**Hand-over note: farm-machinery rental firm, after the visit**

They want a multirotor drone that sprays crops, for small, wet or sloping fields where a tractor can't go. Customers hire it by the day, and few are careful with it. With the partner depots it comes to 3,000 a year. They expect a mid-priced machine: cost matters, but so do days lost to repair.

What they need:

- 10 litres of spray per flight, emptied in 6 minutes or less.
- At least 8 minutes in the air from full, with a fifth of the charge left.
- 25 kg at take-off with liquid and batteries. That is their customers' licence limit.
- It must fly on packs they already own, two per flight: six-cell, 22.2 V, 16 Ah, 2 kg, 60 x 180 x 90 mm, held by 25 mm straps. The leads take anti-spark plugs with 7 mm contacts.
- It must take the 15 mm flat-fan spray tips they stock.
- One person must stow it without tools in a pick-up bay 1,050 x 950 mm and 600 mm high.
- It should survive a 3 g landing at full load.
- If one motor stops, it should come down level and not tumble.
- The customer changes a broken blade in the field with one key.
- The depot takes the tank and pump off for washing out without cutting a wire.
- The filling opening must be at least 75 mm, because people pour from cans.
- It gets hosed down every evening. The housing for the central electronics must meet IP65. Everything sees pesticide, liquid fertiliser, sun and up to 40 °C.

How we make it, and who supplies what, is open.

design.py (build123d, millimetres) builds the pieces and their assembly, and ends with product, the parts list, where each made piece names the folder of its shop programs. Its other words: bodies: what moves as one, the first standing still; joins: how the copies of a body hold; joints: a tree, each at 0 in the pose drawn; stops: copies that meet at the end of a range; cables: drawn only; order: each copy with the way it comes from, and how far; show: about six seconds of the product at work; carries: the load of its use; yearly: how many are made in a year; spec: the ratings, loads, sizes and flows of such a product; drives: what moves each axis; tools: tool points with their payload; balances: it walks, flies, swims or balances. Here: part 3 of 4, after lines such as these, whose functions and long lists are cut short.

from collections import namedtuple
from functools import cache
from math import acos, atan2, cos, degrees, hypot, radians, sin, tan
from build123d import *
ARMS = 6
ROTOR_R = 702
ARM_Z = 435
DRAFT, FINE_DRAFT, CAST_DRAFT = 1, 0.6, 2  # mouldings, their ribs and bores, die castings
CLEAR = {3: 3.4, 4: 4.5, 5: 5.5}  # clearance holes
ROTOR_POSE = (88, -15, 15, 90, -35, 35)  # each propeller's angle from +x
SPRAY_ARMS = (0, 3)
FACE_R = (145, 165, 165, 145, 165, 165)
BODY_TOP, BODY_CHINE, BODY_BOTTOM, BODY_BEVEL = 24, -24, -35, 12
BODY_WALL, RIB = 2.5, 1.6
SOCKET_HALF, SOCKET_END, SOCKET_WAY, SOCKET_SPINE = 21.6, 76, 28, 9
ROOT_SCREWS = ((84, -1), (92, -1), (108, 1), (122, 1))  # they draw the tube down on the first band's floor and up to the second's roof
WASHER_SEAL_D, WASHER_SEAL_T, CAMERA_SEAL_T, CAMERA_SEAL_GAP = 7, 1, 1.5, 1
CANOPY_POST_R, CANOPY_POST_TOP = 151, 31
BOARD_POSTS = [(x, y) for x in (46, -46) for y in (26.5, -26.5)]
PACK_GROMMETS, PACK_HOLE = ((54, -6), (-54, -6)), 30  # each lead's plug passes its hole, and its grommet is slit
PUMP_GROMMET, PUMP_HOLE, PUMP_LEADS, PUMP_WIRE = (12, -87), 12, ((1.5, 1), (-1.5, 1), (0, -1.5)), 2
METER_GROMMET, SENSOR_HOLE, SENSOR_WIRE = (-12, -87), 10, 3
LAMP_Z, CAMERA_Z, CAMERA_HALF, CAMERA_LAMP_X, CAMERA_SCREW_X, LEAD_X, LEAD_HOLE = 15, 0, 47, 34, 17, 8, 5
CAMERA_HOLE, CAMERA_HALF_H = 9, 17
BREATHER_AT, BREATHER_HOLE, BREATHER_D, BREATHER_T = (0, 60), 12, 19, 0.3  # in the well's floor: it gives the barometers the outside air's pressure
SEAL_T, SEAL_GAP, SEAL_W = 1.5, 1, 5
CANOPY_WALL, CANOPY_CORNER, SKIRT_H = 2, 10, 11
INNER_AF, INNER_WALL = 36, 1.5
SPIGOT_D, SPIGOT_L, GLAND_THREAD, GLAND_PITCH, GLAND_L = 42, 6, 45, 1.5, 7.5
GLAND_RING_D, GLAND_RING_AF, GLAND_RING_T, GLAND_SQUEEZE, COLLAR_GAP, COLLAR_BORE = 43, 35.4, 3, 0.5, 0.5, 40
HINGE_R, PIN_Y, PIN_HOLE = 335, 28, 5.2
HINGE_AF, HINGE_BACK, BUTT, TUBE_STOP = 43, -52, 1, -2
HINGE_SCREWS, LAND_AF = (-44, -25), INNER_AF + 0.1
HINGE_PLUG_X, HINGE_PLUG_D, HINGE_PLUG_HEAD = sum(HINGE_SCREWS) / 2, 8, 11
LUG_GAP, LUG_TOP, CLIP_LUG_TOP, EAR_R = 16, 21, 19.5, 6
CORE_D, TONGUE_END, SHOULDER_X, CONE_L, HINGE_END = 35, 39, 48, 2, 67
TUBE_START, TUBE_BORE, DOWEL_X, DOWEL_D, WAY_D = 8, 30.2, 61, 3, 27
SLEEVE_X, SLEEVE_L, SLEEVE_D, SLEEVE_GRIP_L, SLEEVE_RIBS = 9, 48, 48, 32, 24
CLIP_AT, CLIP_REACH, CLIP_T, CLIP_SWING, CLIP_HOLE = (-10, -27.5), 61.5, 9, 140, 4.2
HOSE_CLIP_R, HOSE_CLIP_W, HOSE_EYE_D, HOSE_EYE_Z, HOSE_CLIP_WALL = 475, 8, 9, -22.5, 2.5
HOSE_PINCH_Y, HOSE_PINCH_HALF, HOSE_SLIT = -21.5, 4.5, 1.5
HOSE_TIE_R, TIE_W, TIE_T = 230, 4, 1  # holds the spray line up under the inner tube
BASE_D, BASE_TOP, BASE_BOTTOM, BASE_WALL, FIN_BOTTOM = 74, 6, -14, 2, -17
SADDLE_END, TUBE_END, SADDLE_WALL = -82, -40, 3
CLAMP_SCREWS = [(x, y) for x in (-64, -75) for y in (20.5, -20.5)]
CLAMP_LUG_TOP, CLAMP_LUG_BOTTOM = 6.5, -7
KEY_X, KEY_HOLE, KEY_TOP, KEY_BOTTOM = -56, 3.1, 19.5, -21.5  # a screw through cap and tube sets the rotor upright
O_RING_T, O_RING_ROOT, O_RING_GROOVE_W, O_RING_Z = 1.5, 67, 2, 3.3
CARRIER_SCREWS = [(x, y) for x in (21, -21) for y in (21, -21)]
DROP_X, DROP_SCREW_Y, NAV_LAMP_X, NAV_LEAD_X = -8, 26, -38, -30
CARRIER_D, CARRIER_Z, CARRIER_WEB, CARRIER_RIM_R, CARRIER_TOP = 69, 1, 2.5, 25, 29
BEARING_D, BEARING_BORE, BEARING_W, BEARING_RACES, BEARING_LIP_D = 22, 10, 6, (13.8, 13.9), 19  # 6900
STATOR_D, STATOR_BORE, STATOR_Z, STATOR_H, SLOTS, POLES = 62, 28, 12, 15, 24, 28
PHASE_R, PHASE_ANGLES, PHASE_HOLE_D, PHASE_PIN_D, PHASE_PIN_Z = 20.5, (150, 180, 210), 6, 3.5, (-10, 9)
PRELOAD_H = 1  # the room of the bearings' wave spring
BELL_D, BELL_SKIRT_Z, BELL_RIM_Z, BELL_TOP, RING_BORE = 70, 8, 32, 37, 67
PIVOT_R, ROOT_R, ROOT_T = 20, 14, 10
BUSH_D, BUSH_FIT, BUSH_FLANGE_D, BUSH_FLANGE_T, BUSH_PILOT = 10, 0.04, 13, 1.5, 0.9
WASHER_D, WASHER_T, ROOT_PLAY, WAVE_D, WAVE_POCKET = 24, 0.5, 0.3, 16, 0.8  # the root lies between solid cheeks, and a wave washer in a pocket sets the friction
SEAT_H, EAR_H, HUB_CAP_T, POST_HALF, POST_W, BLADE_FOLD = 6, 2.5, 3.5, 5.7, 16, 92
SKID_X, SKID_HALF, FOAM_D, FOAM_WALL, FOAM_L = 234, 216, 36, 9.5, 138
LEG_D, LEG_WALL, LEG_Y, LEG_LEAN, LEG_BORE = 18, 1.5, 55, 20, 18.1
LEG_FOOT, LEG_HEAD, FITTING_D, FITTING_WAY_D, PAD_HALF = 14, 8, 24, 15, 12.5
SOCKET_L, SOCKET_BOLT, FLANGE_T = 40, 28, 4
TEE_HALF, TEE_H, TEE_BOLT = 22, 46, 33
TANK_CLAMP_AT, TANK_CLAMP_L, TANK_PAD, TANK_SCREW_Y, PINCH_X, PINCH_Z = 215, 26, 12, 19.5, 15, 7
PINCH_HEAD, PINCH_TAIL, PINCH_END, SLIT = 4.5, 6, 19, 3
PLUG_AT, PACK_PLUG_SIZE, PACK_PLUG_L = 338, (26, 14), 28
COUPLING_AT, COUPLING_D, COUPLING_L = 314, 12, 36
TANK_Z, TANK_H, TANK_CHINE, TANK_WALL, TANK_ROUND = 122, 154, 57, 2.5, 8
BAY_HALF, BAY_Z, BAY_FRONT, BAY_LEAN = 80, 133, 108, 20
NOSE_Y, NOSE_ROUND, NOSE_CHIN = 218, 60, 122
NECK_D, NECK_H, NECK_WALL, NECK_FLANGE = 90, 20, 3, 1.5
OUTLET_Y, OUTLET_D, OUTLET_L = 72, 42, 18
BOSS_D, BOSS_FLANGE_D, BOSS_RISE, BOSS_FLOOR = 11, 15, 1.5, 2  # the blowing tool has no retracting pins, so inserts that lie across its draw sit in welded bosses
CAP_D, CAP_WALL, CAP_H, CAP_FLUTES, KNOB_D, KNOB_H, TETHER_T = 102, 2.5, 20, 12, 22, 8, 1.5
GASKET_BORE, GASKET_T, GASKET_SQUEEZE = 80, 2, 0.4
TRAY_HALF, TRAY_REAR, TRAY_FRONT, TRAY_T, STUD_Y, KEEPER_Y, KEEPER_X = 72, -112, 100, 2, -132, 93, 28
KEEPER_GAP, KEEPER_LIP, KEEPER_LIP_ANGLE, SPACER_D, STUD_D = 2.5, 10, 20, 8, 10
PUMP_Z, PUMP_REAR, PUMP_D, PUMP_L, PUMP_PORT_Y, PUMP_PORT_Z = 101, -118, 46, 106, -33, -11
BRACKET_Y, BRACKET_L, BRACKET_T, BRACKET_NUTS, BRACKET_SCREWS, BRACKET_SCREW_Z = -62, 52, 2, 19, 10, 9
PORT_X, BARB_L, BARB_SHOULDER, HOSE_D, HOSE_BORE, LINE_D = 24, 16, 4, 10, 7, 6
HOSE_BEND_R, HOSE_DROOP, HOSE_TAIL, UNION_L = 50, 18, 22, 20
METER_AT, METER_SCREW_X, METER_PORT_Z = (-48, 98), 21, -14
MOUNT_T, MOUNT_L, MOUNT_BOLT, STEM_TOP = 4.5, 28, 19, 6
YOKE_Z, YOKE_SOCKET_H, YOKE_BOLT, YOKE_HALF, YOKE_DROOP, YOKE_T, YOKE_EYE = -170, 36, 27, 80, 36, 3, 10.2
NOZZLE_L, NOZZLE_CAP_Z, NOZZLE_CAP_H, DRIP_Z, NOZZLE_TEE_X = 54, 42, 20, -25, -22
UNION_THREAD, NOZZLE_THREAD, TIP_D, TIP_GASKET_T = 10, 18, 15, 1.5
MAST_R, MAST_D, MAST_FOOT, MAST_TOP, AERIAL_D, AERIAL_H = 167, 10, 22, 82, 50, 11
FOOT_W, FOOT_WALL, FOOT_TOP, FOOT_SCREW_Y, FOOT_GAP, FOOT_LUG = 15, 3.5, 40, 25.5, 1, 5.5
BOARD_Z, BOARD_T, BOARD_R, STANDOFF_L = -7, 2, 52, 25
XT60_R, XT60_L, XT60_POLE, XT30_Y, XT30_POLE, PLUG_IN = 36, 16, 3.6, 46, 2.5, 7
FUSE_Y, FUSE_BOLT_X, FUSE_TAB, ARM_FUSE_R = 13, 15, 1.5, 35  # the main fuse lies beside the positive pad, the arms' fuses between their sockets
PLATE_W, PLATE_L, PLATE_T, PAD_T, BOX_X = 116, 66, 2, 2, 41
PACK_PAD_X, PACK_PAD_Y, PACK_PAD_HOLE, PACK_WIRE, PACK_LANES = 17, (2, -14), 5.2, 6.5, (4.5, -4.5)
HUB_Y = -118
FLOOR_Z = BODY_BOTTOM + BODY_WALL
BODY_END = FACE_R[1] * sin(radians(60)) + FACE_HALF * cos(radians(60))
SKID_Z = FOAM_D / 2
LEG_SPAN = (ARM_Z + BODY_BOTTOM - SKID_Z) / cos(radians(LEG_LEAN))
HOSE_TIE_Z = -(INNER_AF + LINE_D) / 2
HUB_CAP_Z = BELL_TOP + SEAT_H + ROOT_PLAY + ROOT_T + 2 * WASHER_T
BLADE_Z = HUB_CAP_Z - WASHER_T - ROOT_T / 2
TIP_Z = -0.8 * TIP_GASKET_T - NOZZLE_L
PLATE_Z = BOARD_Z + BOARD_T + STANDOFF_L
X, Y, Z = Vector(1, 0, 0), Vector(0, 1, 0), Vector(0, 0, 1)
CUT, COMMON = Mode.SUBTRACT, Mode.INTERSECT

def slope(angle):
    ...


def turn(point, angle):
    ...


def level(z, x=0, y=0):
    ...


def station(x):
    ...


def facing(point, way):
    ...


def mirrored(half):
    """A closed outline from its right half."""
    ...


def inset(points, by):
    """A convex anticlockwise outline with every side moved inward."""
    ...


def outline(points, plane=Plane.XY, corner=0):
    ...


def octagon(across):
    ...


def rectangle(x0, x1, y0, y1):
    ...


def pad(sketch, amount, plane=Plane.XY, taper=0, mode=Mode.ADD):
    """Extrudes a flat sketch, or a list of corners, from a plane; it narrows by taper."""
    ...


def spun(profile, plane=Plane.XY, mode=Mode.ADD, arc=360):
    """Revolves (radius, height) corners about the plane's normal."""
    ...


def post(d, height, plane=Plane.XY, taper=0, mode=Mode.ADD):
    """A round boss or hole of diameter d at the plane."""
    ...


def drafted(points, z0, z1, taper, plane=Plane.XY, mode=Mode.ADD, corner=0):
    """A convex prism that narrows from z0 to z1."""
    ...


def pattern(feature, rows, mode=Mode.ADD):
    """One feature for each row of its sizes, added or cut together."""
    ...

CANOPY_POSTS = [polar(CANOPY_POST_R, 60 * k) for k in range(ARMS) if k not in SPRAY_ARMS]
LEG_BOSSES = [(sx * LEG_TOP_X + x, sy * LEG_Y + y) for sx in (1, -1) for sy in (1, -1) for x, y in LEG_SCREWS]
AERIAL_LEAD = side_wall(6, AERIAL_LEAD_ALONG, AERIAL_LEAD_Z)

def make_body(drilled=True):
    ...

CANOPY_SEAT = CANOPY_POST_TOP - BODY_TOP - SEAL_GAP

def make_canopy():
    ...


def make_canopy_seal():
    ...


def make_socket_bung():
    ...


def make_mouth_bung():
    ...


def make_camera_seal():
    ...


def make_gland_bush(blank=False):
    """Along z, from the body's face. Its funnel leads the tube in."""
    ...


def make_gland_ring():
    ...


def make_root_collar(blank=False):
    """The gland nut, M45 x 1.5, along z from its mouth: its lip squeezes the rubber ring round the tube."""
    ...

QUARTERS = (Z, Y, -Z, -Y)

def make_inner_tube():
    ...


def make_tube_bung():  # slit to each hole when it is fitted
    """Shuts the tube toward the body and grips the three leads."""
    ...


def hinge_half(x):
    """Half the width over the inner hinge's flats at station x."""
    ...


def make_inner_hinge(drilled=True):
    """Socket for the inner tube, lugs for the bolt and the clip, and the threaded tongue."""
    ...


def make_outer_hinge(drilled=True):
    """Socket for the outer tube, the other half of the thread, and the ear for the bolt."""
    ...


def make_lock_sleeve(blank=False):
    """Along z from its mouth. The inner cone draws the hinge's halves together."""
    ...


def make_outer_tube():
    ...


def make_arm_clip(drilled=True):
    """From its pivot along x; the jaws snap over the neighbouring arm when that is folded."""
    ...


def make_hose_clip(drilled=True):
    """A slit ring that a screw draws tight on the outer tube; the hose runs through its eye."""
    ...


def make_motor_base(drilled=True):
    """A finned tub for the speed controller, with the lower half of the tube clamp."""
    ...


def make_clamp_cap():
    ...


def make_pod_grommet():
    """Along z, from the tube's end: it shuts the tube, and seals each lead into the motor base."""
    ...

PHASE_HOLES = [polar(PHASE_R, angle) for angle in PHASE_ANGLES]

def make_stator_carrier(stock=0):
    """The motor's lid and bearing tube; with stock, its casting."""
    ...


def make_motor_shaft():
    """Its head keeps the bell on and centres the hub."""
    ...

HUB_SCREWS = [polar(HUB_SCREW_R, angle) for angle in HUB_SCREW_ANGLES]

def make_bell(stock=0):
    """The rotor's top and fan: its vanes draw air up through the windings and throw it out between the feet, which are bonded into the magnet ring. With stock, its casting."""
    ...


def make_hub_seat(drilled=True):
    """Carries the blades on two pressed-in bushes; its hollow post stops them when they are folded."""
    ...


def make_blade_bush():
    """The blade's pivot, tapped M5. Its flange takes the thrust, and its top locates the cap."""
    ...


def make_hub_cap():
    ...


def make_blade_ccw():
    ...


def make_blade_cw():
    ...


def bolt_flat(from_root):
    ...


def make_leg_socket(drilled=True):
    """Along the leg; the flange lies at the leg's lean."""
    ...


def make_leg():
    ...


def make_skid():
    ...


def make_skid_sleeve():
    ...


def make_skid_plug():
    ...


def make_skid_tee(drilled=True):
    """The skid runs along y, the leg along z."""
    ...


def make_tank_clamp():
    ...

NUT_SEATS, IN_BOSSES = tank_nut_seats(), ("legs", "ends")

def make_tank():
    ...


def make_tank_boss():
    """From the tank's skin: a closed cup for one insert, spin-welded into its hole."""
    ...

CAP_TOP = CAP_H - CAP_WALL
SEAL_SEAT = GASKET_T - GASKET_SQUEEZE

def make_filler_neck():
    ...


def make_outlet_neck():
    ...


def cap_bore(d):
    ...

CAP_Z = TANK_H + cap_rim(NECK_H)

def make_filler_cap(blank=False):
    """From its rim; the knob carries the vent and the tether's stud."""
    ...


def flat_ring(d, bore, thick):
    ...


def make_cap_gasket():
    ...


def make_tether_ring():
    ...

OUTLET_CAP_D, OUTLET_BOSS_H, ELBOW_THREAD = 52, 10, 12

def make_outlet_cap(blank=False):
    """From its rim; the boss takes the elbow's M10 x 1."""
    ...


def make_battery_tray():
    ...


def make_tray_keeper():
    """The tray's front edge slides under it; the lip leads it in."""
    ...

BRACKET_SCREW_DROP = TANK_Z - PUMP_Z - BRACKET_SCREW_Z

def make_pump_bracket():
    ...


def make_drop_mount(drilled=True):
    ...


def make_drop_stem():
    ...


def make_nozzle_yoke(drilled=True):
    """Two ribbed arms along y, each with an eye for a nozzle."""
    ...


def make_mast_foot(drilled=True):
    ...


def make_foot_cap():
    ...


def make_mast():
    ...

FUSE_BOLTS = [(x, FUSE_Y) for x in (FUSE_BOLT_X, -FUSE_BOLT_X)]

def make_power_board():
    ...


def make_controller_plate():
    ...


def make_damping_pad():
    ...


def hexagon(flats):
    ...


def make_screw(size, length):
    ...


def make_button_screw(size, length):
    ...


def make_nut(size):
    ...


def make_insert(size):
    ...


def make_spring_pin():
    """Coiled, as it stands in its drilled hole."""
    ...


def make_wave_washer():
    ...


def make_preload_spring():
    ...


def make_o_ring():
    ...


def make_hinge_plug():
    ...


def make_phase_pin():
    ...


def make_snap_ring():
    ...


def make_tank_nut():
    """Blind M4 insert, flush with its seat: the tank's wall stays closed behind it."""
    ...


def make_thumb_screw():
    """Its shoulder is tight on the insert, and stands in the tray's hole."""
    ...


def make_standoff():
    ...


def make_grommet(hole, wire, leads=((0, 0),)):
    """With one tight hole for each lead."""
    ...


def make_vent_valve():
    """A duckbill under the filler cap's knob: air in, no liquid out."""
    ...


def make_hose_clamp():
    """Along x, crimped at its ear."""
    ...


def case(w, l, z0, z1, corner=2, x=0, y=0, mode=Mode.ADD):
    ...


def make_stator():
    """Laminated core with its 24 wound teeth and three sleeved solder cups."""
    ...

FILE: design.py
def make_magnet_ring():
    """Steel flux ring with its 28 magnets."""
    inner = STATOR_D / 2 + 0.5
    with BuildPart() as ring:
        spun([(RING_BORE / 2, BELL_SKIRT_Z + 0.5), (RING_BORE / 2 + 0.5, BELL_SKIRT_Z), (BELL_D / 2, BELL_SKIRT_Z), (BELL_D / 2, BELL_RIM_Z), (RING_BORE / 2, BELL_RIM_Z)])
        pattern(pad, [([turn(p, 360 * k / POLES) for p in rectangle(inner, RING_BORE / 2 + 0.3, -2.9, 2.9)], STATOR_H, level(STATOR_Z)) for k in range(POLES)])
    return ring.part


ESC_HALF, ESC_W, ESC_H = 24, 36, 8


def make_speed_controller():
    """The motor's three pins plug into its top as the carrier is set down."""
    floor = PHASE_PIN_Z[0] - BASE_BOTTOM - BASE_WALL - 0.5
    with BuildPart() as esc:
        case(2 * ESC_HALF, ESC_W, 0, ESC_H, 10)
        for x, y in PHASE_HOLES:
            spun([(0, floor), (PHASE_PIN_D / 2 - 0.02, floor), (PHASE_PIN_D / 2 - 0.02, ESC_H - 0.7), (PHASE_PIN_D / 2 + 0.7, ESC_H), (0, ESC_H)], level(0, x, y), CUT)
    return esc.part


def make_nav_lamp():
    with BuildPart() as lamp:
        drafted(rectangle(-10, 12, -12, 12), 0, -7, 15, corner=5)
    return lamp.part


def barb(plane):
    """A spigot for the 10 x 7 hose: a shoulder, a neck for the clamp, and the barb."""
    r = HOSE_BORE / 2
    spun([(0, 0), (HOSE_D / 2, 0), (HOSE_D / 2, BARB_SHOULDER), (r + 0.1, BARB_SHOULDER), (r + 0.1, BARB_L - 4), (r + 0.6, BARB_L - 4), (r - 0.4, BARB_L), (0, BARB_L)], plane)


def make_pump():
    """Along y from its rear face: motor with its driver on top, then the diaphragm head."""
    r, port, head = PUMP_D / 2, PUMP_PORT_Y - PUMP_REAR, 54
    along = Plane((0, 0, 0), x_dir=Z, z_dir=Y)
    with BuildPart() as pump:
        spun([(0, 0), (r - 1.5, 0), (r, 1.5), (r, head), (0, head)], along)
        case(36, 44, 12, 38, 3, y=24)
        pad(outline(rectangle(-r + 2, 20, -PORT_X, PORT_X), corner=7), PUMP_L - head - 12, along.offset(head))
        pad(outline(rectangle(-r + 6, 12, -17, 17), corner=4), 12, along.offset(PUMP_L - 12))
        case(2 * PORT_X, 40, 3, 15, 1, y=BRACKET_Y - PUMP_REAR)
        for side in (1, -1):
            post(8, head, Plane((side * (r - 0.5), 2, -2), x_dir=Z, z_dir=Y))
            barb(facing((side * PORT_X, port, PUMP_PORT_Z), X * side))
            pattern(post, [(5, 1.5, facing((side * 13, y, 2 - r), -Z), 15) for y in (head + 6, head + 20, head + 34)])  # the valve cover's screws
            for y in (BRACKET_SCREWS, -BRACKET_SCREWS):
                post(3, -7, facing((side * PORT_X, BRACKET_Y - PUMP_REAR + y, BRACKET_SCREW_Z), X * side), mode=CUT)
        post(5, 2 * (PORT_X + BARB_L), facing((-PORT_X - BARB_L, port, PUMP_PORT_Z), X), mode=CUT)
        spun([(0, 3), (4.03, 3), (4.03, 8), (16, 8), (16, 38), (4.03, 38), (4.03, 54), (10, 54), (10, 64), (0, 64)], along, CUT)
        post(2, -r, level(0, 0, head + 5), mode=CUT)  # the diaphragm keeps the crank room dry, and this weep hole vents it
    return pump.part


def make_pump_rotor():
    """Rotor, shaft and the eccentric that works the diaphragm."""
    along = Plane((0, 0, 0), x_dir=Z, z_dir=Y)
    with BuildPart() as rotor:
        spun([(0, 3.05), (4, 3.05), (4, 9), (15.5, 9), (15.5, 37), (4, 37), (4, 63.95), (0, 63.95)], along)
        post(15, 7, Plane((0, 55.5, 1.5), x_dir=Z, z_dir=Y))
    return rotor.part


HOSE_FLAT = BARB_L - 2


def make_port_hose():
    """From the shoulder of the pump's barb, along x and drooping."""
    with BuildPart() as hose:
        with BuildLine(Plane.XZ) as path:
            start = Line((0, 0), (HOSE_FLAT, 0))
            bend = JernArc(start @ 1, start % 1, HOSE_BEND_R, -HOSE_DROOP)
            PolarLine(bend @ 1, HOSE_TAIL, -HOSE_DROOP)
        with BuildSketch(Plane.YZ):
            Circle(HOSE_D / 2)
            Circle(HOSE_BORE / 2, mode=CUT)
        sweep(path=path.line)
    return hose.part


def push_fit(way, hose, origin=(0, 0, 0), length=UNION_L):
    """One leg of a push-in fitting, with its release collar."""
    r = hose / 2
    spun([(0, 0), (r + 2, 0), (r + 3.5, length - 12), (r + 3.5, length - 3), (r + 1.5, length - 3), (r + 1.5, length - 1.5), (r + 3, length - 1.5), (r + 3, length), (0, length)], facing(origin, way))


def push_bore(way, hose, origin=(0, 0, 0), length=UNION_L):
    spun([(0, -2), (2, -2), (2, length - 10), (0.49 * hose, length - 10), (0.49 * hose, length), (0, length)], facing(origin, way), CUT)


def fitting(legs):
    Sphere(max(hose for _, hose in legs) / 2 + 2.4)
    for way, hose in legs:
        push_fit(way, hose)
    for way, hose in legs:
        push_bore(way, hose)


def make_pump_tee():
    with BuildPart() as tee:
        fitting([(-X, HOSE_D), (Z, LINE_D), (-Z, LINE_D)])
    return tee.part


TEE_EYE, TEE_EYE_T, YOKE_FLAT = 20, 4, bolt_flat(YOKE_BOLT - 1)


def make_nozzle_tee():
    """Its branch points in along the arm; the eye above it takes the yoke's bolt."""
    with BuildPart() as tee:
        pad(rectangle(-4, 4, 0, TEE_EYE + 4), TEE_EYE_T, station(-NOZZLE_TEE_X - YOKE_FLAT - TEE_EYE_T))
        case(-NOZZLE_TEE_X - PAD_HALF - 2, 8, 0, 5, 0.5, x=(-NOZZLE_TEE_X - PAD_HALF - 2) / 2)
        fitting([(Y, LINE_D), (-Y, LINE_D), (Vector(-1, 0, 1).normalized(), LINE_D)])
        post(3.2, 12, facing((0, 0, TEE_EYE), X), mode=CUT)
    return tee.part


ELBOW_DROP = 14


def make_outlet_elbow():
    with BuildPart() as elbow:
        spun([(0, ELBOW_THREAD), (5, ELBOW_THREAD), (5, 0), (6, 0), (6, -ELBOW_DROP - 6), (0, -ELBOW_DROP - 6)])
        pad(hexagon(14), -5)
        push_fit(Y, HOSE_D, (0, 0, -ELBOW_DROP))
        push_bore(Y, HOSE_D, (0, 0, -ELBOW_DROP))
        post(6, -ELBOW_DROP - ELBOW_THREAD - 2, level(ELBOW_THREAD), mode=CUT)
    return elbow.part


def make_strainer():
    """A mesh thimble on a rubber flange, which seals the outlet."""
    with BuildPart() as strainer:
        spun([(6.5, 0), (cap_bore(OUTLET_D) / 2 + 0.05, 0), (cap_bore(OUTLET_D) / 2 + 0.05, GASKET_T), (8, GASKET_T), (7, 22), (0, 22), (0, 21), (6, 21)])
        pattern(pad, [([turn(p, 60 * k) for p in rectangle(4, 9, -1.5, 1.5)], 13, level(6)) for k in range(6)], CUT)
    return strainer.part


METER_R = 15
METER_HALF, METER_HOSE = METER_R - 1 + BARB_L, METER_R - 1 + BARB_SHOULDER


def make_flowmeter():
    with BuildPart() as meter:
        spun([(0, 0), (METER_R, 0), (METER_R, -22), (METER_R - 2, -24), (0, -24)])
        case(2 * METER_SCREW_X + 10, 11, -2.5, 0, 5)
        for side in (1, -1):
            barb(facing((0, side * (METER_R - 1), METER_PORT_Z), Y * side))
        post(5, 2 * METER_HALF, facing((0, -METER_HALF, METER_PORT_Z), Y), mode=CUT)
        pattern(post, [(CLEAR[4], -3, level(0, x)) for x in (METER_SCREW_X, -METER_SCREW_X)], CUT)
    return meter.part


def make_nozzle_body():
    """From under the yoke's eye; the knob holds the drip valve."""
    with BuildPart() as nozzle:
        spun([(0, 0), (8, 0), (8, -12), (7, -13), (7, 5 - NOZZLE_CAP_Z), (10, 4 - NOZZLE_CAP_Z), (10, 1 - NOZZLE_CAP_Z),
              (NOZZLE_THREAD / 2, 1 - NOZZLE_CAP_Z), (NOZZLE_THREAD / 2, -NOZZLE_L), (0, -NOZZLE_L)])
        spun([(0, 0), (8, 0), (8, 9), (12, 10), (12, 19), (8, 20), (7, 25), (0, 25)], facing((0, 0, DRIP_Z), X))
        spun([(0, 0), (5, 0), (5, -UNION_THREAD - 1.5), (2.5, -UNION_THREAD - 1.5), (2.5, -NOZZLE_L), (0, -NOZZLE_L)], mode=CUT)
    return nozzle.part


def make_nozzle_union():
    with BuildPart() as union:
        post(10, -YOKE_T - UNION_THREAD)
        pad(hexagon(13), 4)
        push_fit(Z, LINE_D, length=15)
        push_bore(Z, LINE_D, length=15)
        post(4, -YOKE_T - UNION_THREAD, mode=CUT)
    return union.part


def make_nozzle_cap():
    """The tip's flange drops through the thread into a seat that centres it."""
    r, seat, top = NOZZLE_THREAD / 2, TIP_D / 2 + 0.1, NOZZLE_CAP_Z + TIP_Z
    with BuildPart() as cap:
        spun([(r, 0), (12, 0), (13, -2), (13, 3 - NOZZLE_CAP_H), (10, -NOZZLE_CAP_H), (5.6, -NOZZLE_CAP_H), (5.6, top - 2), (seat, top - 2), (seat, top - 1), (r, top - 0.5)])
        pattern(pad, [([turn(p, 60 * k) for p in rectangle(12, 16, -2, 2)], 5 - NOZZLE_CAP_H, level(-2)) for k in range(6)])
    return cap.part


def make_fan_tip():
    with BuildPart() as tip:
        spun([(2.5, 0), (TIP_D / 2, 0), (TIP_D / 2, -2), (5.5, -2), (5.5, -13), (3.5, -16), (0.6, -16), (0.6, -14), (2.5, -12)])
        pad([(-1, -17), (1, -17), (0.3, -14.5), (-0.3, -14.5)], 12, station(-6), mode=CUT)
    return tip.part


def keyed(w, h):
    """The outline of an XT plug: one end has its corners cut."""
    return [(-w / 2, -h / 2), (w / 2 - h / 3, -h / 2), (w / 2, -h / 6), (w / 2, h / 6), (w / 2 - h / 3, h / 2), (-w / 2, h / 2)]


XT60, XT30 = (15.5, 8), (10, 5)
PLUG_OFF, COUPLING_OFF = (LEG_D + PACK_PLUG_SIZE[1]) / 2, (LEG_D + COUPLING_D) / 2


def make_socket(size, length):
    with BuildPart() as socket:
        pad(keyed(*size), length)
        pad(inset(keyed(*size), 0.8), -PLUG_IN, level(length), mode=CUT)
    return socket.part

def make_plug(size, length):
    with BuildPart() as plug:
        pad(keyed(*size), length)
        pad(inset(keyed(*size), 0.77), 0.2 - PLUG_IN)
    return plug.part


def make_main_fuse():
    """A strip fuse along x, bolted down through its ends."""
    with BuildPart() as fuse:
        case(2 * FUSE_BOLT_X + 11, 12, 0, FUSE_TAB)
        case(20, 12, 0, 8, 1)
        pattern(post, [(5.3, FUSE_TAB, level(0, x)) for x in (FUSE_BOLT_X, -FUSE_BOLT_X)], CUT)
    return fuse.part


def make_arm_fuse():
    with BuildPart() as fuse:
        case(7, 10, 0, 5, 0.5)
    return fuse.part


def tie_round(w, h):
    """Round the leg and a plug of this size beside it."""
    with BuildSketch() as loop:
        for grow, mode in ((TIE_T, Mode.ADD), (0, CUT)):
            near, far, r = LEG_D / 2, LEG_D / 2 + h + grow, LEG_D / 2 + grow
            with BuildSketch(mode=mode):
                Circle(r)
                Polygon((0, -r), (near - grow / 2, -w / 2 - grow), (far, -w / 2 - grow), (far, w / 2 + grow), (near - grow / 2, w / 2 + grow), (0, r), align=None)
    with BuildPart() as tie:
        pad(loop.sketch, TIE_W, level(-TIE_W / 2))
    return tie.part


def make_hose_tie():
    """Round the inner tube and the spray line under it."""
    corners, r = octagon(INNER_AF), LINE_D / 2
    loop = [*corners[:5], (-r, HOSE_TIE_Z - r), (r, HOSE_TIE_Z - r), corners[7]]
    with BuildPart() as tie:
        pad(inset(loop, -TIE_T), TIE_W, station(-TIE_W / 2))
        pad(loop, TIE_W, station(-TIE_W / 2), mode=CUT)
    return tie.part


def make_lead_coupling():
    """Plug and socket, screwed together: the tank and its pump come away here."""
    r, half = COUPLING_D / 2, COUPLING_L / 2
    with BuildPart() as coupling:
        spun([(0, -half), (r - 2, -half), (r - 0.7, 5 - half), (r - 0.7, -6), (r, -6), (r, 6), (r - 0.7, 6), (r - 0.7, half - 5), (r - 2, half), (0, half)])
    return coupling.part


def avionics_case(w, l, h, port):
    """A cased unit with a row of sockets in each end."""
    with BuildPart() as unit:
        case(w, l, 0, h, 3)
        chamfer(unit.edges().group_by(Axis.Z)[-1], 0.8)
        for side in (1, -1):
            case(port, 6, h / 2 - 3, h / 2 + 3, 0.5, y=side * l / 2, mode=CUT)
    return unit.part


CONTROLLER, POWER_MODULE, RECEIVER, CAN_HUB = (43, 72, 18), (34, 46, 14), (33, 46, 13), (34, 50, 10)


def make_aerial():
    r = AERIAL_D / 2
    with BuildPart() as aerial:
        spun([(0, 0), (MAST_D / 2 + 0.05, 0), (MAST_D / 2 + 0.05, -8), (8, -8), (13, -3), (r - 2, 1), (r, 3), (r, AERIAL_H - 4), (r - 4, AERIAL_H - 1), (0, AERIAL_H)])
    return aerial.part


def make_breather():
    with BuildPart() as patch:
        post(BREATHER_D, BREATHER_T)
    return patch.part


def make_status_lamp():
    with BuildPart() as lamp:
        drafted(mirrored([(6, -11), (9.5, 8)]), 0, 7, 12, corner=2.5)
    return lamp.part


def make_camera():
    """Forward camera between two lamps."""
    with BuildPart() as camera:
        drafted(rectangle(-CAMERA_HALF, CAMERA_HALF, -CAMERA_HALF_H, CAMERA_HALF_H), 0, 30, 3, corner=9)
        pattern(post, [(d, 3, level(30, x), 10) for d, x in ((15, 0), (16, CAMERA_LAMP_X), (16, -CAMERA_LAMP_X))])
        pattern(post, [(d, 30, level(z, x)) for d, z in ((CLEAR[3], 0), (WASHER_SEAL_D + 0.6, 3)) for x in (CAMERA_SCREW_X, -CAMERA_SCREW_X)], CUT)
    return camera.part


# ---------------------------------------------------------------- where the copies stand
def on(point, way):
    return facing(point, way).location


def each(frames, *local):
    return [frame * place for frame in frames for place in local]


def end_wall(side, z, x=0):
    """On the body's front (1) or rear (-1) wall, facing out."""
    normal = Vector(0, side, -slope(DRAFT))
    return Plane((x, side * (BODY_END - (BODY_TOP - z) * slope(DRAFT)), ARM_Z + z), x_dir=X * -side, z_dir=normal).location


FLIP, ALONG_X = Rot(180, 0, 0), Plane.YZ.location
BODY, TANK = Pos(0, 0, ARM_Z), Pos(0, 0, TANK_Z)
CANOPY = BODY * Pos(0, 0, BODY_TOP + SEAL_GAP)
ARM = [BODY * Rot(0, 0, 60 * k) for k in range(ARMS)]
HINGE, MOTOR = each(ARM, Pos(HINGE_R, 0, 0)), each(ARM, Pos(ROTOR_R, 0, 0))
ROTOR = [MOTOR[k] * Rot(0, 0, ROTOR_POSE[k] - 60 * k) for k in range(ARMS)]
PIVOT = each(ROTOR, *(Rot(0, 0, a) * Pos(PIVOT_R, 0, BLADE_Z) for a in (0, 180)))
SKID = [Rot(0, 0, a) * Pos(SKID_X, 0, SKID_Z) * Rot(0, -LEG_LEAN, 0) for a in (0, 180)]
LEG = each(SKID, Pos(0, -LEG_Y, 0), Pos(0, LEG_Y, 0))
LEG_TOP, TANK_CLAMP = each(LEG, Pos(0, 0, LEG_SPAN)), each(LEG, Pos(0, 0, TANK_CLAMP_AT))
PACK_PLUG = each((LEG[0], LEG[3]), Pos(0, 0, PLUG_AT))
COUPLING = each((LEG[0], LEG[3]), Pos(0, 0, COUPLING_AT) * Rot(0, 0, -90))
HOSE_CLIP = each([ARM[k] for k in SPRAY_ARMS], Pos(HOSE_CLIP_R, 0, 0))
GLAND = [ARM[k] * Pos(FACE_R[k], 0, 0) * ALONG_X for k in range(ARMS)]
ROOT_SEAT = each(ARM, *(on((r, 0, side * SOCKET_HALF), Z * side) for r, side in ROOT_SCREWS))
CANOPY_WELL = [CANOPY * Pos(x, y, CANOPY_SEAT + CANOPY_WALL) for x, y in CANOPY_POSTS]
MOUNT = each([MOTOR[k] for k in SPRAY_ARMS], Pos(DROP_X, 0, FIN_BOTTOM))
YOKE = each([MOTOR[k] for k in SPRAY_ARMS], Pos(DROP_X, 0, YOKE_Z))
NOZZLE = [YOKE[n] * Pos(0, y * YOKE_HALF, -YOKE_DROOP) * Rot(0, 0, 180 * ((y > 0) != n)) for n in (0, 1) for y in (-1, 1)]
NOZZLE_TEE = each(YOKE, Pos(-YOKE_FLAT, 0, YOKE_BOLT) * Rot(0, FINE_DRAFT, 0) * Pos(YOKE_FLAT + NOZZLE_TEE_X, 0, -TEE_EYE))
PUMP = Pos(0, PUMP_REAR, PUMP_Z)
BRACKET = [Pos(0, BRACKET_Y, TANK_Z) * Rot(0, 0, a) * Pos(PORT_X, 0, 0) for a in (0, 180)]
PORT_HOSE = Pos(PORT_X + BARB_SHOULDER, PUMP_PORT_Y, PUMP_Z + PUMP_PORT_Z)
PUMP_TEE = PORT_HOSE * Pos(HOSE_FLAT, 0, -HOSE_BEND_R) * Rot(0, HOSE_DROOP, 0) * Pos(HOSE_TAIL + UNION_L - 10, 0, HOSE_BEND_R) * Rot(90, 0, 0)  # its two outlets lie level
METER = TANK * Pos(*METER_AT, 0)
OUTLET = TANK * Pos(0, OUTLET_Y, -OUTLET_L - SEAL_SEAT)
ELBOW = OUTLET * Pos(0, 0, -CAP_WALL - OUTLET_BOSS_H)
NECK = TANK * Pos(0, NOSE_Y, 0)
FOOT = ARM[3] * Pos(MAST_R, 0, 0)
BOARD_TOP = BOARD_Z + BOARD_T
XT60_SOCKET = each(ARM, Pos(XT60_R, 0, BOARD_TOP + XT60[1] / 2) * ALONG_X)
XT30_L = 9
XT30_SOCKET = [BODY * Pos(0, y, BOARD_TOP) for y in (-XT30_Y, XT30_Y)]
DECK = [BODY * Pos(x, y, z) for x, y, z in ((0, 0, PLATE_Z + PLATE_T), (-BOX_X, 0, PLATE_Z + PLATE_T), (BOX_X, 0, PLATE_Z + PLATE_T))] + [BODY * Pos(0, HUB_Y, BODY_TOP) * Rot(0, 0, 90)]
BOXES = each(DECK, Pos(0, 0, PAD_T))
CLIP_SEAT = CLIP_LUG_TOP - (BUTT - CLIP_AT[0]) * slope(FINE_DRAFT) + 0.02
CAMERA = end_wall(1, CAMERA_Z) * Pos(0, 0, CAMERA_SEAL_GAP)
CAMERA_WELL = [CAMERA * Pos(x, 0, 3) for x in (CAMERA_SCREW_X, -CAMERA_SCREW_X)]
ON_WASHER = Pos(0, 0, WASHER_SEAL_T)
CROSS_BOLTS = [  # frame, height on it, flat under the head, flat under the nut
    *((leg, z, flat, flat) for leg in LEG for z, flat in ((LEG_SPAN - SOCKET_BOLT, bolt_flat(SOCKET_BOLT + 6)), (TEE_BOLT, PAD_HALF), (0, PAD_HALF))),
    *((mount, -MOUNT_BOLT, bolt_flat(MOUNT_BOLT - 1), bolt_flat(MOUNT_BOLT - 1)) for mount in MOUNT),
    *((yoke, YOKE_BOLT, YOKE_FLAT, YOKE_FLAT + TEE_EYE_T) for yoke in YOKE)]
NUT_AT = {use: [TANK * on(*seat) * Pos(0, 0, BOSS_RISE * (use in IN_BOSSES)) for seat in seats] for use, seats in NUT_SEATS.items()}
HOSE_ENDS = [  # the shoulders of the four barbs, x along the hose
    PORT_HOSE, Pos(-PORT_X - BARB_SHOULDER, PUMP_PORT_Y, PUMP_Z + PUMP_PORT_Z) * Rot(0, 0, 180),
    *(METER * Pos(0, 0, METER_PORT_Z) * Rot(0, 0, a) * Pos(METER_HOSE, 0, 0) for a in (90, -90))]

PLACES = {
    "Body": [BODY],
    "Leg insert": [BODY * Pos(x, y, BODY_BOTTOM) * FLIP for x, y in LEG_BOSSES],
    "Post insert": [BODY * Pos(x, y, z) for z, places in ((BOARD_Z, BOARD_POSTS), (CANOPY_POST_TOP, CANOPY_POSTS)) for x, y in places],
    "Pack grommet": [BODY * Pos(x, y, BODY_BOTTOM) for x, y in PACK_GROMMETS],
    "Pump grommet": [BODY * Pos(*PUMP_GROMMET, BODY_BOTTOM)],
    "Sensor grommet": [BODY * Pos(*METER_GROMMET, BODY_BOTTOM), BODY * AERIAL_LEAD.location],
    "Breather": [BODY * Pos(*BREATHER_AT, FLOOR_Z)],
    "Socket bung": each(ARM, Rot(0, 0, -90)),
    "Mouth bung": each([ARM[k] for k in range(ARMS) if k not in SPRAY_ARMS], Rot(0, 0, -90)),
    "Canopy seal": [CANOPY * Pos(0, 0, -SEAL_T)],
    "Canopy": [CANOPY],
    "Canopy washer": CANOPY_WELL,
    "Canopy screw": each(CANOPY_WELL, ON_WASHER),
    "Power board": [BODY * Pos(0, 0, BOARD_Z)],
    "Arm socket": XT60_SOCKET,
    "Arm plug": each(XT60_SOCKET, Pos(0, 0, XT60_L)),
    "Small socket": XT30_SOCKET,
    "Small plug": each(XT30_SOCKET, Pos(0, 0, XT30_L)),
    "Arm fuse": each(ARM, Rot(0, 0, 30) * Pos(ARM_FUSE_R, 0, BOARD_TOP)),
    "Main fuse": [BODY * Pos(0, FUSE_Y, BOARD_TOP)],
    "Fuse bolt": [BODY * Pos(x, y, BOARD_TOP + FUSE_TAB) for x, y in FUSE_BOLTS],
    "Fuse nut": [BODY * Pos(x, y, BOARD_Z) * FLIP for x, y in FUSE_BOLTS],
    "Standoff": [BODY * Pos(x, y, BOARD_TOP) for x, y in BOARD_POSTS],
    "Controller plate": [BODY * Pos(0, 0, PLATE_Z)],
    "Plate screw": [BODY * Pos(x, y, PLATE_Z + PLATE_T) for x, y in BOARD_POSTS],
    "Damping pad": DECK,
    "Flight controller": [BOXES[0]],
    "Power module": [BOXES[1]],
    "Receiver": [BOXES[2]],
    "CAN hub": [BOXES[3]],
    "Status lamp": [end_wall(-1, LAMP_Z)],
    "Camera": [CAMERA],
    "Camera seal": [CAMERA * Pos(0, 0, -CAMERA_SEAL_T)],
    "Camera washer": CAMERA_WELL,
    "Camera screw": each(CAMERA_WELL, ON_WASHER),
    "Camera nut": [CAMERA * Pos(x, 0, -BODY_WALL - CAMERA_SEAL_GAP) * FLIP for x in (CAMERA_SCREW_X, -CAMERA_SCREW_X)],
    "Mast foot": [FOOT],
    "Foot cap": [FOOT * FLIP],
    "Foot screw": [FOOT * Pos(0, y, FOOT_LUG) for y in (FOOT_SCREW_Y, -FOOT_SCREW_Y)],
    "Foot nut": [FOOT * Pos(0, y, -FOOT_LUG) * FLIP for y in (FOOT_SCREW_Y, -FOOT_SCREW_Y)],
    "Mast": [FOOT],
    "Aerial": [FOOT * Pos(0, 0, MAST_TOP)],
    "Inner tube": each(ARM, Pos(SOCKET_END, 0, 0)),
    "Tube bung": each(ARM, Pos(SOCKET_END + 1, 0, 0) * ALONG_X),
    "Gland bush": GLAND,
    "Gland ring": each(GLAND, Pos(0, 0, GLAND_L - GLAND_SQUEEZE / 2)),
    "Root collar": each(GLAND, Pos(0, 0, COLLAR_GAP)),
    "Root washer": ROOT_SEAT,
    "Root bolt": each(ROOT_SEAT, ON_WASHER),
    "Inner hinge": HINGE,
    "Hinge screw": each(HINGE, *(on(X * x + way * (hinge_half(x) + 0.03), way) for x in HINGE_SCREWS for way in QUARTERS)),
    "Hinge plug": each(HINGE, *(on(X * HINGE_PLUG_X + way * hinge_half(HINGE_PLUG_X), way) for way in (Z, -Z))),
    "Hinge bolt": each(HINGE, Pos(0, PIN_Y, LUG_TOP)),
    "Hinge nut": each(HINGE, Pos(0, PIN_Y, -LUG_TOP) * FLIP),
    "Arm clip": each(HINGE, Pos(*CLIP_AT, 0) * Rot(0, 0, 180)),
    "Clip bolt": each(HINGE, Pos(*CLIP_AT, CLIP_SEAT)),
    "Clip nut": each(HINGE, Pos(*CLIP_AT, -CLIP_SEAT) * FLIP),
    "Outer hinge": HINGE,
    "Outer tube": each(HINGE, Pos(TUBE_START, 0, 0)),
    "Tube pin": each(HINGE, Pos(DOWEL_X, 0, -CORE_D / 2)),
    "Lock sleeve": each(HINGE, Pos(SLEEVE_X, 0, 0) * ALONG_X),
    "Hose clip": HOSE_CLIP,
    "Hose clip screw": each(HOSE_CLIP, Pos(0, HOSE_PINCH_Y, HOSE_PINCH_HALF)),
    "Hose clip nut": each(HOSE_CLIP, Pos(0, HOSE_PINCH_Y, -HOSE_PINCH_HALF) * FLIP),
    "Hose tie": each([ARM[k] for k in SPRAY_ARMS], Pos(HOSE_TIE_R, 0, 0)),
    "Motor base": MOTOR,
    "Clamp cap": MOTOR,
    "Clamp screw": each(MOTOR, *(Pos(x, y, CLAMP_LUG_TOP) for x, y in CLAMP_SCREWS)),
    "Key screw": each(MOTOR, Pos(KEY_X, 0, KEY_TOP)),
    "Pod grommet": each(MOTOR, Pos(TUBE_END, 0, 0) * ALONG_X),
    "Pod seal": each(MOTOR, Pos(0, 0, O_RING_Z)),
    "Speed controller": each(MOTOR, Pos(0, 0, BASE_BOTTOM + BASE_WALL)),
    "Arm lamp": each(MOTOR, Pos(NAV_LAMP_X, 0, FIN_BOTTOM - 0.5)),
    "Stator carrier": MOTOR,
    "Phase grommet": each(MOTOR, *(Pos(x, y, CARRIER_Z) for x, y in PHASE_HOLES)),
    "Carrier screw": each(MOTOR, *(Pos(x, y, BASE_BOTTOM) * FLIP for x, y in CARRIER_SCREWS)),
    "Stator": MOTOR,
    "Phase pin": each(MOTOR, *(Pos(x, y, 0) for x, y in PHASE_HOLES)),
    "Preload spring": each(MOTOR, Pos(0, 0, CARRIER_TOP - BEARING_W - PRELOAD_H)),
    "Bearing spacer": each(MOTOR, Pos(0, 0, CARRIER_Z + BEARING_W)),
    "Bearing outer ring": each(MOTOR, Pos(0, 0, CARRIER_Z), Pos(0, 0, CARRIER_TOP - BEARING_W)),
    "Bearing inner ring": each(MOTOR, Pos(0, 0, CARRIER_Z), Pos(0, 0, CARRIER_TOP - BEARING_W)),
    "Motor shaft": ROTOR,
    "Snap ring": each(ROTOR, Pos(0, 0, CARRIER_Z - 1.05)),
    "Bell": ROTOR,
    "Magnet ring": ROTOR,
    "Hub seat": each(ROTOR, Pos(0, 0, BELL_TOP)),
    "Hub screw": each(ROTOR, *(Pos(x, y, BELL_TOP + EAR_H) for x, y in HUB_SCREWS)),
    "Blade bush": each(PIVOT, Pos(0, 0, BELL_TOP - BLADE_Z)),
    "Wave washer": each(PIVOT, Pos(0, 0, BELL_TOP + SEAT_H - WAVE_POCKET - BLADE_Z)),
    "Blade washer": each(PIVOT, Pos(0, 0, -ROOT_T / 2 - WASHER_T), Pos(0, 0, ROOT_T / 2)),
    "Blade CW": [place for n, place in enumerate(PIVOT) if n // 2 % 2 == 0],
    "Blade CCW": [place for n, place in enumerate(PIVOT) if n // 2 % 2],
    "Hub cap": each(ROTOR, Pos(0, 0, HUB_CAP_Z)),
    "Blade bolt": each(PIVOT, Pos(0, 0, HUB_CAP_Z + HUB_CAP_T - BLADE_Z)),
    "Leg socket": LEG_TOP,
    "Socket screw": [BODY * Pos(x, y, BODY_BOTTOM - FLANGE_T) * FLIP for x, y in LEG_BOSSES],
    "Leg": each(LEG, Pos(0, 0, LEG_FOOT)),
    "Skid tee": LEG,
    "Skid": each(SKID, Rot(-90, 0, 0)),
    "Skid sleeve": each(SKID, *(on(Y * side * (SKID_HALF - FOAM_L), Y * side) for side in (1, -1))),
    "Skid plug": each(SKID, *(on(Y * side * SKID_HALF, Y * side) for side in (1, -1))),
    "Cross bolt": [frame * on((flat + 0.02, 0, z), X) for frame, z, flat, _ in CROSS_BOLTS[:-2]],
    "Yoke bolt": [frame * on((flat + 0.02, 0, z), X) for frame, z, flat, _ in CROSS_BOLTS[-2:]],
    "Cross nut": [frame * on((-flat - 0.02, 0, z), -X) for frame, z, _, flat in CROSS_BOLTS],
    "Tank clamp": TANK_CLAMP,
    "Pinch screw": each(TANK_CLAMP, *(on((PINCH_X, -PINCH_HEAD, z), -Y) for z in (PINCH_Z, -PINCH_Z))),
    "Tank screw": each(NUT_AT["legs"], Pos(0, 0, 3)),
    "Pack plug": each(PACK_PLUG, Pos(PLUG_OFF, 0, PACK_PLUG_L / 2) * Rot(0, 0, 90) * FLIP),
    "Cable tie": PACK_PLUG,
    "Lead coupling": each(COUPLING, Pos(COUPLING_OFF, 0, 0)),
    "Coupling tie": COUPLING,
    "Tank": [TANK],
    "Tank boss": [TANK * on(*seat) for use in IN_BOSSES for seat in NUT_SEATS[use]],
    "Filler neck": [NECK * Pos(0, 0, TANK_H)],
    "Outlet neck": [TANK * Pos(0, OUTLET_Y, 0) * FLIP],
    "Tank nut": [place for places in NUT_AT.values() for place in places],
    "Tether ring": [NECK * Pos(0, 0, TANK_H + NECK_FLANGE)],
    "Cap gasket": [NECK * Pos(0, 0, TANK_H + NECK_H - GASKET_SQUEEZE)],
    "Filler cap": [NECK * Pos(0, 0, CAP_Z)],
    "Vent valve": [NECK * Pos(0, 0, CAP_Z + CAP_H + KNOB_H - CAP_WALL)],
    "Battery tray": [TANK * Pos(0, 0, BAY_Z)],
    "Keeper spacer": NUT_AT["keeper"],
    "Tray keeper": [TANK * Pos(0, KEEPER_Y, BAY_Z + KEEPER_GAP)],
    "Keeper screw": each(NUT_AT["keeper"], Pos(0, 0, KEEPER_GAP + TRAY_T)),
    "Tray knob": NUT_AT["stud"],
    "Strainer": [OUTLET],
    "Outlet cap": [OUTLET * Pos(0, 0, CAP_TOP) * FLIP],
    "Outlet elbow": [ELBOW],
    "Flowmeter": [METER],
    "Meter screw": each(NUT_AT["meter"], Pos(0, 0, 2.5)),
    "Pump": [PUMP],
    "Pump rotor": [PUMP],
    "Pump bracket": BRACKET,
    "Pump screw": each(BRACKET, *(on((BRACKET_T, y, -BRACKET_SCREW_DROP), X) for y in (BRACKET_SCREWS, -BRACKET_SCREWS))),
    "Bracket washer": each(NUT_AT["pump"], Pos(0, 0, BRACKET_T)),
    "Bracket screw": each(NUT_AT["pump"], Pos(0, 0, BRACKET_T + 0.8)),
    "Port hose": [PORT_HOSE],
    "Hose clamp": each(HOSE_ENDS, Pos(1.5, 0, 0)),
    "Pump tee": [PUMP_TEE],
    "Drop mount": MOUNT,
    "Drop screw": each(MOUNT, *(Pos(0, y, -MOUNT_T) * FLIP for y in (DROP_SCREW_Y, -DROP_SCREW_Y))),
    "Drop stem": each(YOKE, Pos(0, 0, STEM_TOP)),
    "Nozzle yoke": YOKE,
    "Nozzle tee": NOZZLE_TEE,
    "Nozzle body": NOZZLE,
    "Nozzle union": each(NOZZLE, Pos(0, 0, YOKE_T)),
    "Tip gasket": each(NOZZLE, Pos(0, 0, TIP_Z)),
    "Fan tip": each(NOZZLE, Pos(0, 0, TIP_Z)),
    "Nozzle cap": each(NOZZLE, Pos(0, 0, -NOZZLE_CAP_Z)),
}


def copies_of(name, piece):
    return [place * piece for place in PLACES[name]]


if __name__ == "__main__":
    assembly = Compound(children=[
        *copies_of("Body", make_body()),  # Body
        *copies_of("Leg insert", make_insert(4)),  # Leg insert
        *copies_of("Post insert", make_insert(3)),  # Post insert
        *copies_of("Pack grommet", make_grommet(PACK_HOLE, PACK_WIRE, [(0, y) for y in PACK_LANES])),  # Pack grommet
        *copies_of("Pump grommet", make_grommet(PUMP_HOLE, PUMP_WIRE, PUMP_LEADS)),  # Pump grommet
        *copies_of("Sensor grommet", make_grommet(SENSOR_HOLE, SENSOR_WIRE)),  # Sensor grommet
        *copies_of("Breather", make_breather()),  # Breather
        *copies_of("Socket bung", make_socket_bung()),  # Socket bung
        *copies_of("Mouth bung", make_mouth_bung()),  # Mouth bung
        *copies_of("Canopy seal", make_canopy_seal()),  # Canopy seal
        *copies_of("Canopy", make_canopy()),  # Canopy
        *copies_of("Canopy washer", flat_ring(WASHER_SEAL_D, 3, WASHER_SEAL_T)),  # Canopy washer
        *copies_of("Canopy screw", make_button_screw(3, 8)),  # Canopy screw
        *copies_of("Power board", make_power_board()),  # Power board
        *copies_of("Arm socket", make_socket(XT60, XT60_L)),  # Arm socket
        *copies_of("Arm plug", make_plug(XT60, 9)),  # Arm plug
        *copies_of("Small socket", make_socket(XT30, XT30_L)),  # Small socket
        *copies_of("Small plug", make_plug(XT30, 6)),  # Small plug
        *copies_of("Arm fuse", make_arm_fuse()),  # Arm fuse
        *copies_of("Main fuse", make_main_fuse()),  # Main fuse
        *copies_of("Fuse bolt", make_screw(5, 12)),  # Fuse bolt
        *copies_of("Fuse nut", make_nut(5)),  # Fuse nut
        *copies_of("Standoff", make_standoff()),  # Standoff
        *copies_of("Controller plate", make_controller_plate()),  # Controller plate
        *copies_of("Plate screw", make_button_screw(3, 6)),  # Plate screw
        *copies_of("Damping pad", make_damping_pad()),  # Damping pad
        *copies_of("Flight controller", avionics_case(*CONTROLLER, 36)),  # Flight controller
        *copies_of("Power module", avionics_case(*POWER_MODULE, 24)),  # Power module
        *copies_of("Receiver", avionics_case(*RECEIVER, 24)),  # Receiver
        *copies_of("CAN hub", avionics_case(*CAN_HUB, 26)),  # CAN hub
        *copies_of("Status lamp", make_status_lamp()),  # Status lamp
        *copies_of("Camera", make_camera()),  # Camera
        *copies_of("Camera seal", make_camera_seal()),  # Camera seal
        *copies_of("Camera washer", flat_ring(WASHER_SEAL_D, 3, WASHER_SEAL_T)),  # Camera washer
        *copies_of("Camera screw", make_screw(3, 12)),  # Camera screw
        *copies_of("Camera nut", make_nut(3)),  # Camera nut
        *copies_of("Mast foot", make_mast_foot()),  # Mast foot
        *copies_of("Foot cap", make_foot_cap()),  # Foot cap
        *copies_of("Foot screw", make_screw(3, 16)),  # Foot screw
        *copies_of("Foot nut", make_nut(3)),  # Foot nut
        *copies_of("Mast", make_mast()),  # Mast
        *copies_of("Aerial", make_aerial()),  # Aerial
        *copies_of("Inner tube", make_inner_tube()),  # Inner tube
        *copies_of("Tube bung", make_tube_bung()),  # Tube bung
        *copies_of("Gland bush", make_gland_bush()),  # Gland bush
        *copies_of("Gland ring", make_gland_ring()),  # Gland ring
        *copies_of("Root collar", make_root_collar()),  # Root collar
        *copies_of("Root washer", flat_ring(WASHER_SEAL_D, 3, WASHER_SEAL_T)),  # Root washer
        *copies_of("Root bolt", make_screw(3, 10)),  # Root bolt
        *copies_of("Inner hinge", make_inner_hinge()),  # Inner hinge
        *copies_of("Hinge screw", make_button_screw(3, 8)),  # Hinge screw
        *copies_of("Hinge plug", make_hinge_plug()),  # Hinge plug
        *copies_of("Hinge bolt", make_screw(5, 50)),  # Hinge bolt
        *copies_of("Hinge nut", make_nut(5)),  # Hinge nut
        *copies_of("Arm clip", make_arm_clip()),  # Arm clip
        *copies_of("Clip bolt", make_screw(4, 45)),  # Clip bolt
        *copies_of("Clip nut", make_nut(4)),  # Clip nut
        *copies_of("Outer hinge", make_outer_hinge()),  # Outer hinge
        *copies_of("Outer tube", make_outer_tube()),  # Outer tube
        *copies_of("Tube pin", make_spring_pin()),  # Tube pin
        *copies_of("Lock sleeve", make_lock_sleeve()),  # Lock sleeve
        *copies_of("Hose clip", make_hose_clip()),  # Hose clip
        *copies_of("Hose clip screw", make_screw(3, 16)),  # Hose clip screw
        *copies_of("Hose clip nut", make_nut(3)),  # Hose clip nut
        *copies_of("Hose tie", make_hose_tie()),  # Hose tie
        *copies_of("Motor base", make_motor_base()),  # Motor base
        *copies_of("Clamp cap", make_clamp_cap()),  # Clamp cap
        *copies_of("Clamp screw", make_screw(3, 12)),  # Clamp screw
        *copies_of("Key screw", make_screw(3, 40)),  # Key screw
        *copies_of("Pod grommet", make_pod_grommet()),  # Pod grommet
        *copies_of("Pod seal", make_o_ring()),  # Pod seal
        *copies_of("Speed controller", make_speed_controller()),  # Speed controller
        *copies_of("Arm lamp", make_nav_lamp()),  # Arm lamp
        *copies_of("Stator carrier", make_stator_carrier()),  # Stator carrier
        *copies_of("Phase grommet", make_grommet(PHASE_HOLE_D, PHASE_PIN_D - 0.3)),  # Phase grommet
        *copies_of("Carrier screw", make_screw(3, 20)),  # Carrier screw
        *copies_of("Stator", make_stator()),  # Stator
        *copies_of("Phase pin", make_phase_pin()),  # Phase pin
        *copies_of("Preload spring", make_preload_spring()),  # Preload spring
        *copies_of("Bearing spacer", flat_ring(13, BEARING_BORE + 0.2, CARRIER_TOP - CARRIER_Z - 2 * BEARING_W)),  # Bearing spacer
        *copies_of("Bearing outer ring", flat_ring(BEARING_D, BEARING_RACES[1], BEARING_W)),  # Bearing outer ring
        *copies_of("Bearing inner ring", flat_ring(BEARING_RACES[0], BEARING_BORE, BEARING_W)),  # Bearing inner ring
        *copies_of("Motor shaft", make_motor_shaft()),  # Motor shaft
        *copies_of("Snap ring", make_snap_ring()),  # Snap ring
        *copies_of("Bell", make_bell()),  # Bell
        *copies_of("Magnet ring", make_magnet_ring()),  # Magnet ring
        *copies_of("Hub seat", make_hub_seat()),  # Hub seat
        *copies_of("Hub screw", make_screw(3, 8)),  # Hub screw
        *copies_of("Blade bush", make_blade_bush()),  # Blade bush
        *copies_of("Wave washer", make_wave_washer()),  # Wave washer
        *copies_of("Blade washer", flat_ring(WASHER_D, BUSH_D + 0.2, WASHER_T)),  # Blade washer
        *copies_of("Blade CW", make_blade_cw()),  # Blade CW
        *copies_of("Blade CCW", make_blade_ccw()),  # Blade CCW
        *copies_of("Hub cap", make_hub_cap()),  # Hub cap
        *copies_of("Blade bolt", make_screw(5, 12)),  # Blade bolt
        *copies_of("Leg socket", make_leg_socket()),  # Leg socket
        *copies_of("Socket screw", make_screw(4, 12)),  # Socket screw
        *copies_of("Leg", make_leg()),  # Leg
        *copies_of("Skid tee", make_skid_tee()),  # Skid tee
        *copies_of("Skid", make_skid()),  # Skid
        *copies_of("Skid sleeve", make_skid_sleeve()),  # Skid sleeve
        *copies_of("Skid plug", make_skid_plug()),  # Skid plug
        *copies_of("Cross bolt", make_screw(3, 30)),  # Cross bolt
        *copies_of("Yoke bolt", make_screw(3, 35)),  # Yoke bolt
        *copies_of("Cross nut", make_nut(3)),  # Cross nut
        *copies_of("Tank clamp", make_tank_clamp()),  # Tank clamp
        *copies_of("Pinch screw", make_screw(3, 10)),  # Pinch screw
        *copies_of("Tank screw", make_button_screw(4, 10)),  # Tank screw
        *copies_of("Pack plug", make_socket(PACK_PLUG_SIZE, PACK_PLUG_L)),  # Pack plug
        *copies_of("Cable tie", tie_round(*PACK_PLUG_SIZE)),  # Cable tie
        *copies_of("Lead coupling", make_lead_coupling()),  # Lead coupling
        *copies_of("Coupling tie", tie_round(COUPLING_D, COUPLING_D)),  # Coupling tie
        *copies_of("Tank", make_tank()),  # Tank
        *copies_of("Tank boss", make_tank_boss()),  # Tank boss
        *copies_of("Filler neck", make_filler_neck()),  # Filler neck
        *copies_of("Outlet neck", make_outlet_neck()),  # Outlet neck

        *copies_of("Tank nut", make_tank_nut()),  # Tank nut
        *copies_of("Tether ring", make_tether_ring()),  # Tether ring
        *copies_of("Cap gasket", make_cap_gasket()),  # Cap gasket
        *copies_of("Filler cap", make_filler_cap()),  # Filler cap
        *copies_of("Vent valve", make_vent_valve()),  # Vent valve
        *copies_of("Battery tray", make_battery_tray()),  # Battery tray
        *copies_of("Keeper spacer", flat_ring(SPACER_D, 4.2, KEEPER_GAP)),  # Keeper spacer
        *copies_of("Tray keeper", make_tray_keeper()),  # Tray keeper
        *copies_of("Keeper screw", make_button_screw(4, 12)),  # Keeper screw
        *copies_of("Tray knob", make_thumb_screw()),  # Tray knob
        *copies_of("Strainer", make_strainer()),  # Strainer
        *copies_of("Outlet cap", make_outlet_cap()),  # Outlet cap
        *copies_of("Outlet elbow", make_outlet_elbow()),  # Outlet elbow
        *copies_of("Flowmeter", make_flowmeter()),  # Flowmeter
        *copies_of("Meter screw", make_button_screw(4, 10)),  # Meter screw
        *copies_of("Pump", make_pump()),  # Pump
        *copies_of("Pump rotor", make_pump_rotor()),  # Pump rotor
        *copies_of("Pump bracket", make_pump_bracket()),  # Pump bracket
        *copies_of("Pump screw", make_screw(3, 8)),  # Pump screw
        *copies_of("Bracket washer", flat_ring(9, 4.3, 0.8)),  # Bracket washer
        *copies_of("Bracket screw", make_screw(4, 10)),  # Bracket screw
        *copies_of("Port hose", make_port_hose()),  # Port hose
        *copies_of("Hose clamp", make_hose_clamp()),  # Hose clamp
        *copies_of("Pump tee", make_pump_tee()),  # Pump tee
        *copies_of("Drop mount", make_drop_mount()),  # Drop mount
        *copies_of("Drop screw", make_screw(3, 12)),  # Drop screw
        *copies_of("Drop stem", make_drop_stem()),  # Drop stem
        *copies_of("Nozzle yoke", make_nozzle_yoke()),  # Nozzle yoke
        *copies_of("Nozzle tee", make_nozzle_tee()),  # Nozzle tee
        *copies_of("Nozzle body", make_nozzle_body()),  # Nozzle body
        *copies_of("Nozzle union", make_nozzle_union()),  # Nozzle union
        *copies_of("Tip gasket", flat_ring(TIP_D, 6, TIP_GASKET_T)),  # Tip gasket
        *copies_of("Fan tip", make_fan_tip()),  # Fan tip
        *copies_of("Nozzle cap", make_nozzle_cap()),  # Nozzle cap
    ])


# ---------------------------------------------------------------- product
def named(name, k=None, of=ARMS):
    """All copies of a piece, or those that belong to arm k (to side k, of=2)."""
    count = len(PLACES[name])
    numbers = range(count) if k is None else range(k * count // of, (k + 1) * count // of)
    return [f"{name}-{n + 1}" for n in numbers]


def one(name, n=0):
    return f"{name}-{n + 1}"


def blade(n):
    return one("Blade CCW" if n // 2 % 2 else "Blade CW", n // 4 * 2 + n % 2)


def place_of(copy):
    name, _, number = copy.rpartition("-")
    return PLACES[name][int(number) - 1]


def point(place, *local):
    return [round(v, 3) for v in (place * Pos(*local)).position]


def heading(place, way):
    return [round(v, 5) for v in (place * Pos(Vector(way).normalized())).position - place.position]


def made(material, finish, **more):
    return {"material": material, "finish": finish, **more}


def unit(name, finish, material, grams, *threads, **more):
    return {"bought": name, "finish": finish, "material": material, "grams": grams, **({"threads": list(threads)} if threads else {}), **more}


def thread(male, d, pitch, start, end):
    return {"male": male, "d": d, "pitch": pitch, "from": list(start), "to": list(end)}


NYLON, BLACK, ANODISED, POWDER = "PA6-GF30", "#1c1c1e plastic", "black anodised", "#202024 paint"
STEEL_A2 = "stainless steel 304"
STAINLESS = {"material": STEEL_A2, "finish": "stainless steel"}
